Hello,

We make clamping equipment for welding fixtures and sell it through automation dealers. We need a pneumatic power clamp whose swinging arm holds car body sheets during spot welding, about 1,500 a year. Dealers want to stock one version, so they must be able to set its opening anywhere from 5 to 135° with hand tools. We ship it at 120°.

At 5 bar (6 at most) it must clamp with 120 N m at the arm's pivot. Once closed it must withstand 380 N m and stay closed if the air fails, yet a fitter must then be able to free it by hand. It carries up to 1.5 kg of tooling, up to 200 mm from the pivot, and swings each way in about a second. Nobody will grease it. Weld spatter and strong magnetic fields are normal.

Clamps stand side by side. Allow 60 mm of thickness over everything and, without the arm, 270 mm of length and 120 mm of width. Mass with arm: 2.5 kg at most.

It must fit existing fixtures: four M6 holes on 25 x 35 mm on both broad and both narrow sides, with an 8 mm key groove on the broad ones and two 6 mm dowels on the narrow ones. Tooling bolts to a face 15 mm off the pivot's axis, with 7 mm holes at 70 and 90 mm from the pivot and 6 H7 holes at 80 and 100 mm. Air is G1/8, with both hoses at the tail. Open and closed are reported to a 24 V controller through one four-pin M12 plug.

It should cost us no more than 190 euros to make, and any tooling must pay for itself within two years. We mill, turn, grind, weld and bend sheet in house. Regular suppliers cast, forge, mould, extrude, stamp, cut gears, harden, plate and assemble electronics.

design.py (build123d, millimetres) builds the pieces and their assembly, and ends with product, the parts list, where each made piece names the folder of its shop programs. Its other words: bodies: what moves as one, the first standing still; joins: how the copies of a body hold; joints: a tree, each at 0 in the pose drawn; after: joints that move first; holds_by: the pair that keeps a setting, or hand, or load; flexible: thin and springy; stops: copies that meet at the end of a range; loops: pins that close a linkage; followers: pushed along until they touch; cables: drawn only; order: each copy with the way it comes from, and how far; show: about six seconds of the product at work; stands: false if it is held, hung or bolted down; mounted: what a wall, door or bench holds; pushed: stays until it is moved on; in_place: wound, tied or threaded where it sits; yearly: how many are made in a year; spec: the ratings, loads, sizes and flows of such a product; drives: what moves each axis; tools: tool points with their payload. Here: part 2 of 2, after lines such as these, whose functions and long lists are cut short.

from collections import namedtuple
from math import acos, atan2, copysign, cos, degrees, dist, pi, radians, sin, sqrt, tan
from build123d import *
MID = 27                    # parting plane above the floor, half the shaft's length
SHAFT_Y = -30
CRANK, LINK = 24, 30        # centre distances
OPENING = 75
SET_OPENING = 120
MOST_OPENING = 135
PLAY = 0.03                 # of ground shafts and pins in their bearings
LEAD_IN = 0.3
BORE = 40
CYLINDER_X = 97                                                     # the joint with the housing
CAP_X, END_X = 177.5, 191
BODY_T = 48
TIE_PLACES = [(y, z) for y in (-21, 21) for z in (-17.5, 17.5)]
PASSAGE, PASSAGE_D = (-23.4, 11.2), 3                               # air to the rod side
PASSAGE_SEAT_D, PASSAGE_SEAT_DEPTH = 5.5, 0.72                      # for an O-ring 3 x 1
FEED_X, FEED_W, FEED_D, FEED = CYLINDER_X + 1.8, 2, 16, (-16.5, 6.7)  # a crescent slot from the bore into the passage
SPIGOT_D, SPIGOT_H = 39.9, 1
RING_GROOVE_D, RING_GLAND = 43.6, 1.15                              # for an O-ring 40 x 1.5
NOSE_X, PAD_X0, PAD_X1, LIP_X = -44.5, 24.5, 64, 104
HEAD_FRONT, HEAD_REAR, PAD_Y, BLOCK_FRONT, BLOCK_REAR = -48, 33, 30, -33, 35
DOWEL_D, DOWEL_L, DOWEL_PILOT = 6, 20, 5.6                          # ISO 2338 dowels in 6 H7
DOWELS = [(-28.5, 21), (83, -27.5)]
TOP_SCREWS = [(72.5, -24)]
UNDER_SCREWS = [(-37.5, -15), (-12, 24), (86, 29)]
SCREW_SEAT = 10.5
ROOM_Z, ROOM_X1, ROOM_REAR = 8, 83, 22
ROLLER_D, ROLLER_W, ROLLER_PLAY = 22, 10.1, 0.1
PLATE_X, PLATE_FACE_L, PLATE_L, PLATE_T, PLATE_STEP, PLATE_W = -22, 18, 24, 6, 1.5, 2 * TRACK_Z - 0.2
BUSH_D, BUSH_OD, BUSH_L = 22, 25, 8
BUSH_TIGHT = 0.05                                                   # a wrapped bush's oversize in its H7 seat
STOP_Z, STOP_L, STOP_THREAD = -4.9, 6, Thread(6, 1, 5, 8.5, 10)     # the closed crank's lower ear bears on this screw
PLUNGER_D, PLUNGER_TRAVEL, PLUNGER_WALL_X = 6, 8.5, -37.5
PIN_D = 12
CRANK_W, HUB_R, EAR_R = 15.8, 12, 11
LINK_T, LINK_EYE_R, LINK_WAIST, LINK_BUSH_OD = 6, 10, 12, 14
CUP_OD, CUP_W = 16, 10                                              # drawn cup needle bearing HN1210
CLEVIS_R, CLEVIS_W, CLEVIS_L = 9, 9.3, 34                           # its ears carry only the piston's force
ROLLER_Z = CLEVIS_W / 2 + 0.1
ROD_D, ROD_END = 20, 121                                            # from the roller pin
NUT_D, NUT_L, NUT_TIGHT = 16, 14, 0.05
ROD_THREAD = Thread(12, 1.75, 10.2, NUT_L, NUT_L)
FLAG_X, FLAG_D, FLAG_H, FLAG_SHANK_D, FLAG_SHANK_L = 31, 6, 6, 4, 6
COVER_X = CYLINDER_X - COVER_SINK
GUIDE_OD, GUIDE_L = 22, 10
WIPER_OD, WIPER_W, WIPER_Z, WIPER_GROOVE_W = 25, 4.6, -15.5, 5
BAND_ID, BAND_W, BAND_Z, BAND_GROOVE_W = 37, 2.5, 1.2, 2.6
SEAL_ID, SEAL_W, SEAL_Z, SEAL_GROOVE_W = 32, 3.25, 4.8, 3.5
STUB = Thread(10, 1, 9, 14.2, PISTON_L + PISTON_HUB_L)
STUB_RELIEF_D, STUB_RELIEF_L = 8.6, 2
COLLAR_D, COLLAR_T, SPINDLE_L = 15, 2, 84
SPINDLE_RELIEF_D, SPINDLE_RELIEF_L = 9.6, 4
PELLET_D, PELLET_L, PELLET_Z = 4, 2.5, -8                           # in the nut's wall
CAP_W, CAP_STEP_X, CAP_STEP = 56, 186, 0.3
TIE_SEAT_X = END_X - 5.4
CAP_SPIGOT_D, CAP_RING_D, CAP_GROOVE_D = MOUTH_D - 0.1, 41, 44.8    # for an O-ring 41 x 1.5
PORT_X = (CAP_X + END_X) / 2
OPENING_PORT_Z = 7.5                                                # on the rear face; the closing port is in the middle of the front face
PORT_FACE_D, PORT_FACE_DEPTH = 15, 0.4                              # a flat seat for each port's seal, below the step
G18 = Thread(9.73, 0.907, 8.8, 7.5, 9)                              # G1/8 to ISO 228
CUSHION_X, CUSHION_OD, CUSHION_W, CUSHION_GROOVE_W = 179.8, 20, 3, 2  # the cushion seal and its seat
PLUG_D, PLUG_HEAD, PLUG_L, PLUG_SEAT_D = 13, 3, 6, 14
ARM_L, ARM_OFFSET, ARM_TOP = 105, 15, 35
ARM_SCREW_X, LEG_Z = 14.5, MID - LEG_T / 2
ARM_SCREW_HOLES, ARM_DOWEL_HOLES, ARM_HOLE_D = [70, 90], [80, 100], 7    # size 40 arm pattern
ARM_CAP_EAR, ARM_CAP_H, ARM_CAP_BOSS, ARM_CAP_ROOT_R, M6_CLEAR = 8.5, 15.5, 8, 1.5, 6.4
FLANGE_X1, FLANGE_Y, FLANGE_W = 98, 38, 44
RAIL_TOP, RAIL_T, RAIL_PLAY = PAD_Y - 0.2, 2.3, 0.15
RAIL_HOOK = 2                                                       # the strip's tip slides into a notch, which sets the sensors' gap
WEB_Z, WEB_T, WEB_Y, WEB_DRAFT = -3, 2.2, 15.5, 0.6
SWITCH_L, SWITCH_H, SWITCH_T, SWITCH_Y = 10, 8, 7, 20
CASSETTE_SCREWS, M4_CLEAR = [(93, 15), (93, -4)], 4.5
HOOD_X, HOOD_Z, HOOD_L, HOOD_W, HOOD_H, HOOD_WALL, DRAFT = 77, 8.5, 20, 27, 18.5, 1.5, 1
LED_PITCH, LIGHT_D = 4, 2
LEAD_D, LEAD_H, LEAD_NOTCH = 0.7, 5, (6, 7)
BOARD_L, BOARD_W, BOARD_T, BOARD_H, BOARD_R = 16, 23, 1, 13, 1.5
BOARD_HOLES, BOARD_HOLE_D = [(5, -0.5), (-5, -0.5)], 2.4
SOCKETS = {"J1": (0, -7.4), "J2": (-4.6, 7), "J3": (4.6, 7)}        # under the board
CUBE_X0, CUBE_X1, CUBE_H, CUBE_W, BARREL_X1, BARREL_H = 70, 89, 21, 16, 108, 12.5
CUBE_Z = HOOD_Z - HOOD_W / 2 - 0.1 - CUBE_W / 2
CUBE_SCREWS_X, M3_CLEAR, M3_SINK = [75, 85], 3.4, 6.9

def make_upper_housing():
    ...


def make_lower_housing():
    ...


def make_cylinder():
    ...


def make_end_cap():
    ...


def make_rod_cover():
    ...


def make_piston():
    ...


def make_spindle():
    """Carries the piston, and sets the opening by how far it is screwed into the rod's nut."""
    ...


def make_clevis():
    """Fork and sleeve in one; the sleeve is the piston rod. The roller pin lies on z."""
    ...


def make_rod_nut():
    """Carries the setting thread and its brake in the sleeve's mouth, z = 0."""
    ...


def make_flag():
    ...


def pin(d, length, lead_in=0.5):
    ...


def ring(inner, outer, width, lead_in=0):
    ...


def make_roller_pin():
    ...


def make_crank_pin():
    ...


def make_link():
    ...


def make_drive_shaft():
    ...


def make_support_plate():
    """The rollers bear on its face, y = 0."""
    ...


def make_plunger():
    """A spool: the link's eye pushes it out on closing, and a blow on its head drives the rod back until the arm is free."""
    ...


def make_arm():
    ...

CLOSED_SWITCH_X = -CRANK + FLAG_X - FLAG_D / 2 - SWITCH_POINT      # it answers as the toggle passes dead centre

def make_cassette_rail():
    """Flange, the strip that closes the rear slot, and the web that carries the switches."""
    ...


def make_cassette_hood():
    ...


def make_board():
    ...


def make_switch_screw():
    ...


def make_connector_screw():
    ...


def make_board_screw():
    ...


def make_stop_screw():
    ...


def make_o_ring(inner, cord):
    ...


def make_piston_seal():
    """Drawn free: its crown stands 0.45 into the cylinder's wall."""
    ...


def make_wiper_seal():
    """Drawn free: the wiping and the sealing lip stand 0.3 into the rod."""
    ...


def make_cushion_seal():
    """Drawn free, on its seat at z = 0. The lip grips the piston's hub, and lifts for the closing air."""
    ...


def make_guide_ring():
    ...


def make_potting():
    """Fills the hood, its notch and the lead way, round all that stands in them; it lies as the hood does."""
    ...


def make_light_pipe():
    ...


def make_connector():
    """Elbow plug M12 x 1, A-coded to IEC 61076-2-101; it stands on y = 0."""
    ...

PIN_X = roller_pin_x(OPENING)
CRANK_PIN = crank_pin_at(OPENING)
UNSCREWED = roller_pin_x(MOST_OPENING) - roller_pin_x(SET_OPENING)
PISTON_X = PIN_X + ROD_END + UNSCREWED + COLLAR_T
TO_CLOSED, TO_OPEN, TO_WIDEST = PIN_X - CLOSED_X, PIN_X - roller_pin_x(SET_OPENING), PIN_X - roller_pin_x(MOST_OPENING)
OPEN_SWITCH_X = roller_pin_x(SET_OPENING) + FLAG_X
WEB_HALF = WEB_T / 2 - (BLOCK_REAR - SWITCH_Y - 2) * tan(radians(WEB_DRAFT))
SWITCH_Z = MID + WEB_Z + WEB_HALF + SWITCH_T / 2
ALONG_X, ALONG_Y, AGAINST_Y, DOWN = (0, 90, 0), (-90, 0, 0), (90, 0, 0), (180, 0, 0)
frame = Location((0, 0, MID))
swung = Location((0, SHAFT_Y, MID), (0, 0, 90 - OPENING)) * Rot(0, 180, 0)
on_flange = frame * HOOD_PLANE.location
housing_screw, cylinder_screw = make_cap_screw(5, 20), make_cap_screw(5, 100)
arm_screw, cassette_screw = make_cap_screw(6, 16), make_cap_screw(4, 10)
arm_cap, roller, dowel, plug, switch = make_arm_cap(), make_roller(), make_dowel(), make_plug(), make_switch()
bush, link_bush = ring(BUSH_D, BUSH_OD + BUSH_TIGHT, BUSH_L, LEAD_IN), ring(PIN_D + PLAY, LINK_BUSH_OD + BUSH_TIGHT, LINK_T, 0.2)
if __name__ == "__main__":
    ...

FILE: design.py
    needle_bearing = ring(PIN_D + PLAY, CUP_OD, CUP_W, LEAD_IN)
    small_ring = make_o_ring(PASSAGE_D, 1)
    switch_screw, connector_screw, board_screw, light_pipe = make_switch_screw(), make_connector_screw(), make_board_screw(), make_light_pipe()
    roller_places = [Location((PIN_X, 0, MID + z)) for z in (-ROLLER_Z - ROLLER_W, ROLLER_Z)]
    assembly = Compound(children=[
        frame * make_lower_housing(),  # Lower housing-1
        frame * make_upper_housing(),  # Upper housing-1
        frame * make_cylinder(),  # Cylinder-1
        frame * make_end_cap(),  # End cap-1
        Location((COVER_X, 0, MID), ALONG_X) * make_rod_cover(),  # Rod cover-1
        Location((PLATE_X, ROLLER_D / 2, MID)) * make_support_plate(),  # Support plate-1
        Location((NOSE_X, 0, MID), ALONG_X) * make_plunger(),  # Plunger-1
        Location((PISTON_X, 0, MID), ALONG_X) * make_piston(),  # Piston-1
        Location((PISTON_X, 0, MID), ALONG_X) * make_spindle(),  # Spindle-1
        Location((PIN_X, 0, MID)) * make_clevis(),  # Clevis-1
        Location((PIN_X + ROD_END, 0, MID), ALONG_X) * make_rod_nut(),  # Rod nut-1
        Location((PIN_X + FLAG_X, CLEVIS_R, MID), ALONG_Y) * make_flag(),  # Flag-1
        Location((PIN_X, 0, MID)) * make_roller_pin(),  # Roller pin-1
        *[place * roller for place in roller_places],  # Roller
        Location((*CRANK_PIN, MID), (0, 0, degrees(atan2(-CRANK_PIN[1], PIN_X - CRANK_PIN[0])))) * make_link(),  # Link-1
        swung * make_drive_shaft(),  # Drive shaft-1
        swung * Location((0, CRANK, 0)) * make_crank_pin(),  # Crank pin-1
        swung * make_arm(),  # Arm-1
        *[swung * Location((0, 0, b * LEG_Z)) * arm_cap for b in (-1, 1)],  # Arm cap
        frame * make_cassette_rail(),  # Cassette rail-1
        on_flange * make_cassette_hood(),  # Cassette hood-1
        on_flange * Location((0, 0, BOARD_H)) * make_board(),  # Board-1
        *[Location((0, SHAFT_Y, MID + z)) * bush for z in (-ROOM_Z - BUSH_L, ROOM_Z)],  # Shaft bush
        *[place * Pos(0, 0, (ROLLER_W - CUP_W) / 2) * needle_bearing for place in roller_places],  # Needle bearing
        *[Location((x, y, MID - LINK_T / 2)) * link_bush for x, y in (CRANK_PIN, (PIN_X, 0))],  # Link bush
        Location((COVER_X + SPIGOT_H - GUIDE_L, 0, MID), ALONG_X) * ring(ROD_D + PLAY, GUIDE_OD + BUSH_TIGHT, GUIDE_L, LEAD_IN),  # Rod bush-1
        Location((COVER_X + WIPER_Z, 0, MID), ALONG_X) * make_wiper_seal(),  # Wiper seal-1
        Location((PISTON_X + SEAL_Z + (SEAL_GROOVE_W - SEAL_W) / 2, 0, MID), ALONG_X) * make_piston_seal(),  # Piston seal-1
        Location((PISTON_X + BAND_Z + (BAND_GROOVE_W - BAND_W) / 2, 0, MID), ALONG_X) * make_guide_ring(),  # Guide ring-1
        Location((CUSHION_X, 0, MID), ALONG_X) * make_cushion_seal(),  # Cushion seal-1
        Location((PIN_X + ROD_END + PELLET_Z, (NUT_D - PELLET_L) / 2, MID), ALONG_Y) * pin(PELLET_D, PELLET_L),  # Thread brake-1
        Location((CYLINDER_X - RING_GLAND / 2, 0, MID), ALONG_X) * make_o_ring(BORE, 1.5),  # Cylinder O-ring-1
        Location((CAP_X + RING_GLAND / 2, 0, MID), ALONG_X) * make_o_ring(CAP_RING_D, 1.5),  # Cap O-ring-1
        *[Location((x, PASSAGE[0], MID + PASSAGE[1]), ALONG_X) * small_ring for x in (CYLINDER_X + PASSAGE_SEAT_DEPTH / 2, CAP_X - PASSAGE_SEAT_DEPTH / 2)],  # Passage O-ring
        Location((PORT_X, 0, MID + BODY_T / 2 - PORT_FACE_DEPTH)) * plug,  # Plug-1
        Location((END_X - PLUG_HEAD, 0, MID), ALONG_X) * plug,  # Plug-2
        *[Location((x, y, MID - DOWEL_L / 2)) * dowel for x, y in DOWELS],  # Dowel
        *[Location((x, y, MID + SCREW_SEAT)) * housing_screw for x, y in TOP_SCREWS],  # Housing screw
        *[Location((x, y, MID - SCREW_SEAT), DOWN) * housing_screw for x, y in UNDER_SCREWS],  # Housing screw
        *[Location((TIE_SEAT_X, y, MID + z), ALONG_X) * cylinder_screw for y, z in TIE_PLACES],  # Cylinder screw
        Location((-CRANK, SHAFT_Y - EAR_R - STOP_L, MID + STOP_Z), AGAINST_Y) * make_stop_screw(),  # Stop screw-1
        *[swung * Location((a * ARM_SCREW_X, -ARM_CAP_EAR, b * LEG_Z), AGAINST_Y) * arm_screw for b in (-1, 1) for a in (-1, 1)],  # Arm screw
        Location((CLOSED_SWITCH_X, SWITCH_Y, SWITCH_Z)) * switch,  # Sensor-1
        Location((OPEN_SWITCH_X, SWITCH_Y, SWITCH_Z), (0, 180, 0)) * switch,  # Sensor-2
        *[Location((x, SWITCH_Y, MID + WEB_Z - WEB_HALF), DOWN) * switch_screw for x in (CLOSED_SWITCH_X, OPEN_SWITCH_X)],  # Sensor screw
        Location((0, FLANGE_Y, MID + CUBE_Z)) * make_connector(),  # Connector-1
        *[Location((x, BLOCK_REAR + 0.09, MID + CUBE_Z), AGAINST_Y) * connector_screw for x in CUBE_SCREWS_X],  # Connector screw
        *[on_flange * Location((x, y, BOARD_H + BOARD_T)) * board_screw for x, y in BOARD_HOLES],  # Board screw
        *[on_flange * Location((0, k * LED_PITCH, HOOD_H)) * light_pipe for k in (-1, 0, 1)],  # Light pipe
        on_flange * make_potting(),  # Potting-1
        *[Location((x, FLANGE_Y, MID + z), ALONG_Y) * cassette_screw for x, z in CASSETTE_SCREWS],  # Cassette screw
    ])


def copies(name, count, first=1):
    return [f"{name}-{k}" for k in range(first, first + count)]


def put(names, way, travel):
    return {"put": [names] if isinstance(names, str) else names, "from": list(way), "travel": travel}


def thread(male, d, pitch, start, end):
    return {"male": male, "d": d, "pitch": pitch, "from": list(start), "to": list(end)}


def cores(colours, across, *points):
    """Wires side by side at the sockets' pitch of 1 mm, through points (place, heading)."""
    shifts = [Vector(across) * (k - (len(colours) - 1) / 2) for k in range(len(colours))]
    return [{"d": LEAD_D, "finish": f"{colour} plastic", "through": [["frame", list(Vector(at) + shift), list(way)] for at, way in points]}
            for colour, shift in zip(colours, shifts)]


X, Y, Z, BACK_X, BACK_Y, BACK_Z = (1, 0, 0), (0, 1, 0), (0, 0, 1), (-1, 0, 0), (0, -1, 0), (0, 0, -1)
CRANK_WAY = (-cos(radians(OPENING)), sin(radians(OPENING)), 0)
CAP_WAY = tuple(-c for c in CRANK_WAY)
TOOLING_KG, MOST_REACH = 1.5, 200
TOOL_REACH = sum(ARM_DOWEL_HOLES) / 2
TOOL_POINT = [ARM_OFFSET * CRANK_WAY[0] - TOOL_REACH * CRANK_WAY[1], SHAFT_Y + ARM_OFFSET * CRANK_WAY[1] + TOOL_REACH * CRANK_WAY[0], MID]
PISTON_AREA, ROD_SIDE_AREA = pi * BORE**2 / 4, pi * (BORE**2 - ROD_D**2) / 4
TURNS = 360 / ROD_THREAD.pitch      # degrees of the key for each mm of rod length
SHORTEST, LONGEST = -UNSCREWED * TURNS, (TO_CLOSED - TO_OPEN) * TURNS      # the rod set for the widest opening, and for none
J1, J2, J3 = ((HOOD_X + x, FLANGE_Y + BOARD_H, MID + HOOD_Z - y) for x, y in SOCKETS.values())
LEAD_Y, LOOP_Y, LOOP_X = RAIL_TOP - RAIL_T - 0.7, RAIL_TOP - RAIL_T - 2, 36      # the leads run under the strip
LEAD_BEND, CLOSED_LEAD_X = 2.5, CLOSED_SWITCH_X + SWITCH_L / 2

product = {
    "name": "Pneumatic toggle power clamp, size 40",
    "yearly": 1500,
    "pieces": {
        "Upper housing": {"folder": "upper_housing", "material": "aluminium 7075-T6", "finish": "aluminium"},
        "Lower housing": {"folder": "lower_housing", "material": "aluminium 7075-T6", "finish": "aluminium"},
        "Cylinder": {"folder": "cylinder", "material": "aluminium 6063-T6", "finish": "aluminium"},
        "End cap": {"folder": "end_cap", "material": "aluminium 6061-T6", "finish": "aluminium"},
        "Rod cover": {"folder": "rod_cover", "material": "aluminium 6061-T6", "finish": "aluminium"},
        "Piston": {"folder": "piston", "material": "aluminium 6061-T6", "finish": "aluminium",
                   "threads": [thread(False, STUB.d, STUB.pitch, (0, 0, 0), (0, 0, STUB.drilled))]},
        "Spindle": {"folder": "spindle", "material": "steel C45", "finish": "steel",
                    "threads": [thread(True, STUB.d, STUB.pitch, (0, 0, STUB_RELIEF_L), (0, 0, STUB.depth)),
                                thread(True, ROD_THREAD.d, ROD_THREAD.pitch, (0, 0, -COLLAR_T - SPINDLE_RELIEF_L), (0, 0, -SPINDLE_L))]},
        "Clevis": {"folder": "clevis", "material": "alloy steel 42CrMo4", "finish": "chrome"},
        "Rod nut": {"folder": "rod_nut", "material": "brass C360", "finish": "brass",
                    "threads": [thread(False, ROD_THREAD.d, ROD_THREAD.pitch, (0, 0, 0), (0, 0, -NUT_L))]},
        "Flag": {"folder": "flag", "material": "free-cutting steel 11SMnPb30", "finish": "blackened steel"},
        "Roller pin": {"folder": "roller_pin", "material": "bearing steel 100Cr6", "finish": "steel"},
        "Crank pin": {"folder": "crank_pin", "material": "bearing steel 100Cr6", "finish": "steel"},
        "Roller": {"folder": "roller", "material": "bearing steel 100Cr6", "finish": "steel"},
        "Link": {"folder": "link", "material": "alloy steel 42CrMo4", "finish": "steel"},
        "Drive shaft": {"folder": "drive_shaft", "material": "alloy steel 42CrMo4", "finish": "blackened steel"},
        "Support plate": {"folder": "support_plate", "material": "tool steel O1", "finish": "steel"},
        "Plunger": {"folder": "plunger", "material": "alloy steel 42CrMo4", "finish": "blackened steel"},
        "Arm": {"folder": "arm", "material": "alloy steel 42CrMo4", "finish": "blackened steel"},
        "Arm cap": {"folder": "arm_cap", "material": "alloy steel 42CrMo4", "finish": "blackened steel"},
        "Cassette rail": {"folder": "cassette_rail", "material": "PBT-GF30", "finish": "black plastic"},
        "Cassette hood": {"folder": "cassette_hood", "material": "PBT-GF30", "finish": "black plastic"},
        "Board": {"folder": "board", "material": "FR4", "finish": "green plastic"},
        "Shaft bush": {"bought": "plain bush 22 x 25 x 8, steel-backed bronze and PTFE", "material": "bronze", "finish": "bronze", "grams": 7},
        # At 380 N m the link carries 15.8 kN: 7.9 kN on each cup (static rating 13 kN).
        "Needle bearing": {"bought": "full-complement drawn cup needle bearing HN1210, 12 x 16 x 10, greased", "material": "steel", "finish": "steel", "grams": 5.3},
        # The link's bushes take the full clamping load at every stroke: the sintered lining of the other bushes is no substitute.
        "Link bush": {"bought": "wrapped plain bush 12 x 14 x 6, steel-backed, woven PTFE liner, 300 MPa at rest, 150 MPa pulsating",
                      "material": "steel", "finish": "steel", "grams": 1.8},
        "Rod bush": {"bought": "plain bush 20 x 22 x 10, steel-backed bronze and PTFE", "material": "bronze", "finish": "bronze", "grams": 5},
        "Wiper seal": {"bought": "rod wiper seal 20 x 25 x 4.6, polyurethane", "material": "TPU", "finish": "#2c7a4b plastic", "grams": 1},
        "Piston seal": {"bought": "double-acting pneumatic piston seal 40 x 32 x 3.25, NBR", "material": "rubber NBR", "finish": "black rubber", "grams": 1.5},
        "Guide ring": {"bought": "slit piston guide ring 40 x 37 x 2.5, acetal", "material": "acetal (POM)", "finish": "white plastic", "grams": 0.6, "flexible": True},
        "Cushion seal": {"bought": "pneumatic cushion seal 14 x 20 x 3, polyurethane", "material": "TPU", "finish": "#2c7a4b plastic", "grams": 0.4},
        "Thread brake": {"bought": "polyurethane round cord, 4 mm", "material": "TPU", "finish": "#d98a1c plastic", "grams": 0.2},
        "Cylinder O-ring": {"bought": "ORING 40x1.5", "material": "rubber NBR"},
        "Cap O-ring": {"bought": "ORING 41x1.5", "material": "rubber NBR"},
        "Passage O-ring": {"bought": "ORING 3x1", "material": "rubber NBR"},
        "Plug": {"bought": "G1/8 screw plug with hexagon socket and captive NBR seal", "material": "brass", "finish": "bronze", "grams": 6,
                 "threads": [thread(True, G18.d, G18.pitch, (0, 0, 0), (0, 0, -PLUG_L))]},
        "Dowel": {"bought": "ISO2338 6x20"},
        "Housing screw": {"bought": "ISO4762 M5x20", "finish": "blackened steel"},
        "Cylinder screw": {"bought": "ISO4762 M5x100"},
        # The arm screws are tightened to 10 N m. They, the stop screw and the sensor screws go in with thread locker.
        "Arm screw": {"bought": "ISO4762 M6x16 12.9", "finish": "blackened steel"},
        "Cassette screw": {"bought": "ISO4762 M4x10"},
        "Stop screw": {"bought": "ISO4026 M6x6", "finish": "blackened steel"},
        "Sensor": {"bought": "inductive proximity sensor 10 x 8 x 7, PNP, 10 to 30 V, 100 mA, range 2 mm, IP67, with lead and JST SH plug",
                   "material": "PBT-GF30", "finish": "#d9b21c plastic", "grams": 3,
                   "threads": [thread(False, 3, 0.5, (0, 0, -SWITCH_T / 2), (0, 0, SWITCH_T / 2))]},
        "Sensor screw": {"bought": "ISO7380 M3x6"},
        "Connector": {"bought": "M12 elbow connector, 4 pins, 30 V 4 A, with lead and JST SH plug", "material": "zinc", "finish": "steel", "grams": 22,
                      "threads": [thread(False, 3, 0.5, (x, 0, 0), (x, 6.5, 0)) for x in CUBE_SCREWS_X]},
        "Connector screw": {"bought": "ISO10642 M3x8"},
        "Board screw": {"bought": "TAPPING 2.2x6.5"},
        "Light pipe": {"bought": "panel light pipe, 2 mm", "material": "PC", "finish": "clear", "grams": 0.02},
        "Potting": {"bought": "clear soft two-part polyurethane potting resin", "material": "TPU", "finish": "clear", "grams": 6},
    },
    "bodies": {
        "frame": ["Lower housing-1"],
        "rod": ["Clevis-1", "Flag-1", "Roller pin-1", "Rod nut-1", "Thread brake-1"],
        "piston": ["Piston-1", "Spindle-1", "Piston seal-1", "Guide ring-1"],
        "link": ["Link-1", *copies("Link bush", 2)],
        "arm": ["Drive shaft-1", "Crank pin-1", "Arm-1", *copies("Arm cap", 2), *copies("Arm screw", 4)],
        "lower roller": ["Roller-1", "Needle bearing-1"],
        "upper roller": ["Roller-2", "Needle bearing-2"],
        "plunger": ["Plunger-1"],
    },
    "joins": [
        ["Shaft bush-1", "Lower housing-1", "press"], ["Shaft bush-2", "Upper housing-1", "press"],
        *[[dowel, "Lower housing-1", "press"] for dowel in copies("Dowel", 2)],
        ["Rod bush-1", "Rod cover-1", "press"], ["Flag-1", "Clevis-1", "press"],
        ["Crank pin-1", "Drive shaft-1", "press"], ["Roller pin-1", "Clevis-1", "press"],
        *[[bush, "Link-1", "press"] for bush in copies("Link bush", 2)],
        *[[f"Needle bearing-{k}", f"Roller-{k}", "press"] for k in (1, 2)],
        ["Rod nut-1", "Clevis-1", "press"],                 # down to the shoulder, with retaining compound
        ["Guide ring-1", "Piston-1", "snap"],
        ["Piston-1", "Spindle-1", "glue"],                  # anaerobic sealant locks and seals the thread
        ["Cassette hood-1", "Cassette rail-1", "glue"],     # epoxy on the rim and the tongue; the cassette is changed as a whole
        ["Connector-1", "Cassette hood-1", "glue"],         # a bead of the same epoxy round the notch
        ["Potting-1", "Cassette hood-1", "glue"],
        *[[pipe, "Cassette hood-1", "glue"] for pipe in copies("Light pipe", 3)],     # sealed in with clear resin
    ],
    # The clamp stands set to 120 degrees. Stroke and swing run to 135 degrees with the rod at its shortest.
    "joints": [
        {"name": "stroke", "type": "slide", "on": "frame", "moves": "rod", "at": [CYLINDER_X, 0, MID], "axis": BACK_X, "range": [TO_WIDEST, TO_CLOSED],
         "after": {"release": PLUNGER_TRAVEL, "setting": SHORTEST}},
        {"name": "swing", "type": "hinge", "on": "frame", "moves": "arm", "at": [0, SHAFT_Y, MID], "axis": Z, "range": [OPENING - MOST_OPENING, OPENING],
         "after": {"setting": SHORTEST}},
        {"name": "toggle", "type": "hinge", "on": "rod", "moves": "link", "at": [PIN_X, 0, MID], "axis": Z},
        {"name": "lower roll", "type": "hinge", "on": "rod", "moves": "lower roller", "at": [PIN_X, 0, MID - ROLLER_Z], "axis": Z},
        {"name": "upper roll", "type": "hinge", "on": "rod", "moves": "upper roller", "at": [PIN_X, 0, MID + ROLLER_Z], "axis": Z},
        # Rated for openings of 5 to 135 degrees; at the far stop 12 mm of thread are still engaged.
        {"name": "setting", "type": "screw", "on": "rod", "moves": "piston", "at": [PISTON_X, 0, MID], "axis": X, "pitch": ROD_THREAD.pitch,
         "range": [SHORTEST, LONGEST],
         "after": {"release": PLUNGER_TRAVEL, "stroke": TO_CLOSED}, "holds_by": ["Thread brake-1", "Spindle-1"]},
        {"name": "release", "type": "slide", "on": "frame", "moves": "plunger", "at": [NOSE_X, 0, MID], "axis": BACK_X, "range": [0, PLUNGER_TRAVEL]},
    ],
    "loops": [{"between": ["link", "arm"], "at": [*CRANK_PIN, MID], "axis": Z}],
    "followers": [{"joint": "release", "between": ["Plunger-1", "Link-1"], "pushed": True}],
    "stops": [
        {"joint": "stroke", "at": TO_WIDEST, "between": ["Piston-1", "End cap-1"]},
        {"joint": "stroke", "at": TO_CLOSED, "between": ["Roller-1", "Lower housing-1"]},
        {"joint": "swing", "at": OPENING, "between": ["Drive shaft-1", "Stop screw-1"]},
        {"joint": "setting", "at": SHORTEST, "between": ["Spindle-1", "Rod nut-1"]},
        {"joint": "setting", "at": LONGEST, "between": ["Piston-1", "End cap-1"]},
    ],
    # Closing: 628 N at 5 bar, 754 N at 6 bar. Opening: 471 and 565 N. 65 mm in one second, the last 3.5 mm of opening on the air cushion.
    # At 120 N m the toggle locks with 440 N at most, and unlocks with 285 N.
    "drives": [{"joint": "stroke", "by": ["Cylinder-1", "Piston-1"], "rated": round(0.5 * PISTON_AREA), "peak": round(0.6 * PISTON_AREA), "speed": 65}],
    "tools": [{"on": "Arm-1", "at": TOOL_POINT, "payload_kg": TOOLING_KG}],
    # Supply: one rail, 24 V (10 to 30 V) and 0.25 A from the cell's controller, on pins 1 (+) and 3 (0 V) of the M12 connector.
    # Its four-core lead goes to J1 of the board, whose diode feeds both sensors and the green light.
    # Sensor-1 (closed, red light): three-core lead to J2, PNP output of 100 mA on pin 2.
    # Sensor-2 (open, yellow light): three-core lead with a loop for setting to J3, PNP output of 100 mA on pin 4.
    # For another opening Sensor-2 is slid to within 2 mm of its mark on the web; at 5 degrees that leaves 7 mm between the sensors for their leads.
    # The drive is air. The 5/2 valve, the throttles and the emergency stop belong to the cell.
    "cables": [
        *cores(("brown", "white", "blue", "black"), X, ((HOOD_X, FLANGE_Y + LEAD_H, MID + CUBE_Z + CUBE_W / 2), Z),
               ((HOOD_X, FLANGE_Y + LEAD_H, J1[2] - 3), Z), ((HOOD_X, FLANGE_Y + LEAD_H + 3, J1[2]), Y), (J1, Y)),
        *cores(("brown", "black", "blue"), Z, ((CLOSED_LEAD_X, SWITCH_Y, J2[2]), X), ((CLOSED_LEAD_X + LEAD_BEND, SWITCH_Y + LEAD_BEND, J2[2]), Y),
               ((CLOSED_LEAD_X + LEAD_BEND, LEAD_Y - LEAD_BEND, J2[2]), Y), ((CLOSED_LEAD_X + 2 * LEAD_BEND, LEAD_Y, J2[2]), X),
               ((J2[0] - 4, LEAD_Y, J2[2]), X), ((J2[0], LEAD_Y + 4, J2[2]), Y), (J2, Y)),
        *cores(("blue", "black", "brown"), Z, ((OPEN_SWITCH_X - SWITCH_L / 2, SWITCH_Y, J3[2]), BACK_X), ((LOOP_X, SWITCH_Y, J3[2]), BACK_X),
               ((LOOP_X - (LOOP_Y - SWITCH_Y) / 2, (LOOP_Y + SWITCH_Y) / 2, J3[2]), Y), ((LOOP_X, LOOP_Y, J3[2]), X),
               ((HOOD_X - 4, LOOP_Y, J3[2]), X), ((HOOD_X, LOOP_Y + 4, J3[2]), Y), ((HOOD_X, FLANGE_Y, J3[2]), Y), ((J3[0], FLANGE_Y + 7, J3[2]), Y), (J3, Y)),
    ],
    "order": [
        {"put": ["Lower housing-1"]},
        put("Shaft bush-1", Z, 30), put(copies("Dowel", 2), Z, 30), put("Support plate-1", Z, 30),
        {"group": "cover", "steps": [{"put": ["Rod cover-1"]}, put("Wiper seal-1", BACK_X, 20), put("Rod bush-1", X, 20)]},
        # Pins, bushes, rollers, tracks, seals and the bore are greased for life as they go in (lithium grease, NLGI 2).
        {"group": "link", "steps": [{"put": ["Link-1"]}, put(copies("Link bush", 2), Z, 20)]},
        {"group": "crank", "steps": [{"put": ["Drive shaft-1"]}, put("@link", CRANK_WAY, 40), put("Crank pin-1", Z, 40)]},
        {"group": "nut", "steps": [{"put": ["Rod nut-1"]}, put("Thread brake-1", Y, 10)]},
        # Both pins are pressed down onto the anvil of the press, with a shim beside the link.
        {"group": "mechanism", "steps": [
            {"put": ["Clevis-1"]}, put("@nut", X, 30), put("Flag-1", Y, 20), put("@crank", BACK_X, 40), put("Roller pin-1", Z, 40), put("@cover", X, 80)]},
        *[{"group": f"roller {k}", "steps": [{"put": [f"Roller-{k}"]}, put(f"Needle bearing-{k}", Z, 20)]} for k in (1, 2)],
        # The lower roller lies in its track, and the pin is lowered into it.
        put("@roller 1", Z, 30), put("@mechanism", Z, 60), put("@roller 2", Z, 30), put("Plunger-1", Z, 30),
        {"group": "lid", "steps": [{"put": ["Upper housing-1"]}, put("Shaft bush-2", BACK_Z, 30)]},
        put("@lid", Z, 50), put("Housing screw-1", Z, 40), put(copies("Housing screw", 3, 2), BACK_Z, 40),
        # With the toggle locked, the stop screw is run in against the crank with 1 N m, which takes all play out of the closed arm.
        put("Stop screw-1", BACK_Y, 20),
        {"group": "barrel", "steps": [{"put": ["Cylinder-1"]}, put("Passage O-ring-1", BACK_X, 10), put("Passage O-ring-2", X, 10)]},
        put("Cylinder O-ring-1", X, 80), put("@barrel", X, 90),
        # The piston is screwed in from the cap's end, so that its seal never passes the feed slot.
        {"group": "piston", "steps": [{"put": ["Spindle-1"]}, put("Piston-1", X, 20), put("Guide ring-1", BACK_X, 100), put("Piston seal-1", X, 20)]},
        put("@piston", X, 120),
        {"group": "cap", "steps": [{"put": ["End cap-1"]}, put("Cap O-ring-1", BACK_X, 10), put("Cushion seal-1", BACK_X, 10), put("Plug-1", Z, 20)]},
        put("@cap", X, 20), put(copies("Cylinder screw", 4), X, 115),
        put("Arm-1", CRANK_WAY, 90), put(copies("Arm cap", 2), CAP_WAY, 30), put(copies("Arm screw", 4), CAP_WAY, 30), put("Plug-2", X, 20),
        # The three plugs go into the board while it lies aside, sockets up: the connector and the sensors are still loose on their leads.
        # Last, the cassette is turned hood down and filled through the lead way.
        {"group": "cassette", "steps": [
            {"put": ["Cassette rail-1"]}, put("Board-1", Y, 20), put(copies("Board screw", 2), Y, 20),
            put("Connector-1", Y, 30), put(copies("Connector screw", 2), BACK_Y, 30),
            put(copies("Sensor", 2), Z, 20), put(copies("Sensor screw", 2), BACK_Z, 20),
            put("Cassette hood-1", Y, 30), put(copies("Light pipe", 3), Y, 10), {"put": ["Potting-1"], "in_place": "poured"}]},
        {"put": ["@cassette"], "path": [[RAIL_HOOK, 0, 0], [0, 40, 0]]}, put(copies("Cassette screw", 2), Y, 40),
    ],
    "show": [
        {"move": {"stroke": TO_OPEN}, "seconds": 0.6}, {"move": {"stroke": TO_CLOSED - PLUNGER_TRAVEL}, "seconds": 1}, {"move": {"stroke": TO_CLOSED}, "seconds": 1.6, "steady": True}, {"light": True, "seconds": 1},
        {"move": {"stroke": TO_OPEN}, "seconds": 1.2}, {"move": {"stroke": TO_CLOSED}, "seconds": 1.1}, {"move": {"stroke": 0}, "seconds": 0.9},
    ],
    "stands": False,
    "mounted": ["Lower housing-1", "Upper housing-1"],
    "spec": {
        "size": [None, None, 2 * MID],
        "grams": 2200,
        "volts": 24,
        "mates": [["End cap-1", "G1/8"]],
        "flows": [{"of": "air", "bar": 6, "in": [PORT_X, 1 - CAP_W / 2, MID], "out": [CAP_X - 5, 0, MID], "bore": FEED_W},
                  {"of": "air", "bar": 6, "in": [PORT_X, CAP_W / 2 - 1, MID + OPENING_PORT_Z], "out": [FEED_X + 10, -(BORE + ROD_D) / 4, MID], "bore": FEED_W}],
        "loads": [{"in": "Cylinder-1", "bar": 6}, {"joint": "swing", "newton_metres": 380}],
        # This is the torque that lifts the tooling through the swing; the toggle gives its 120 N m only in the last 0.2 degrees
        "work": [{"drive": "stroke", "by": "fluid", "out": "swing", "travel": SET_OPENING,
                  "newtons": round(9.81 * TOOLING_KG * MOST_REACH), "rated": round(0.5 * ROD_SIDE_AREA)}],
    },
}
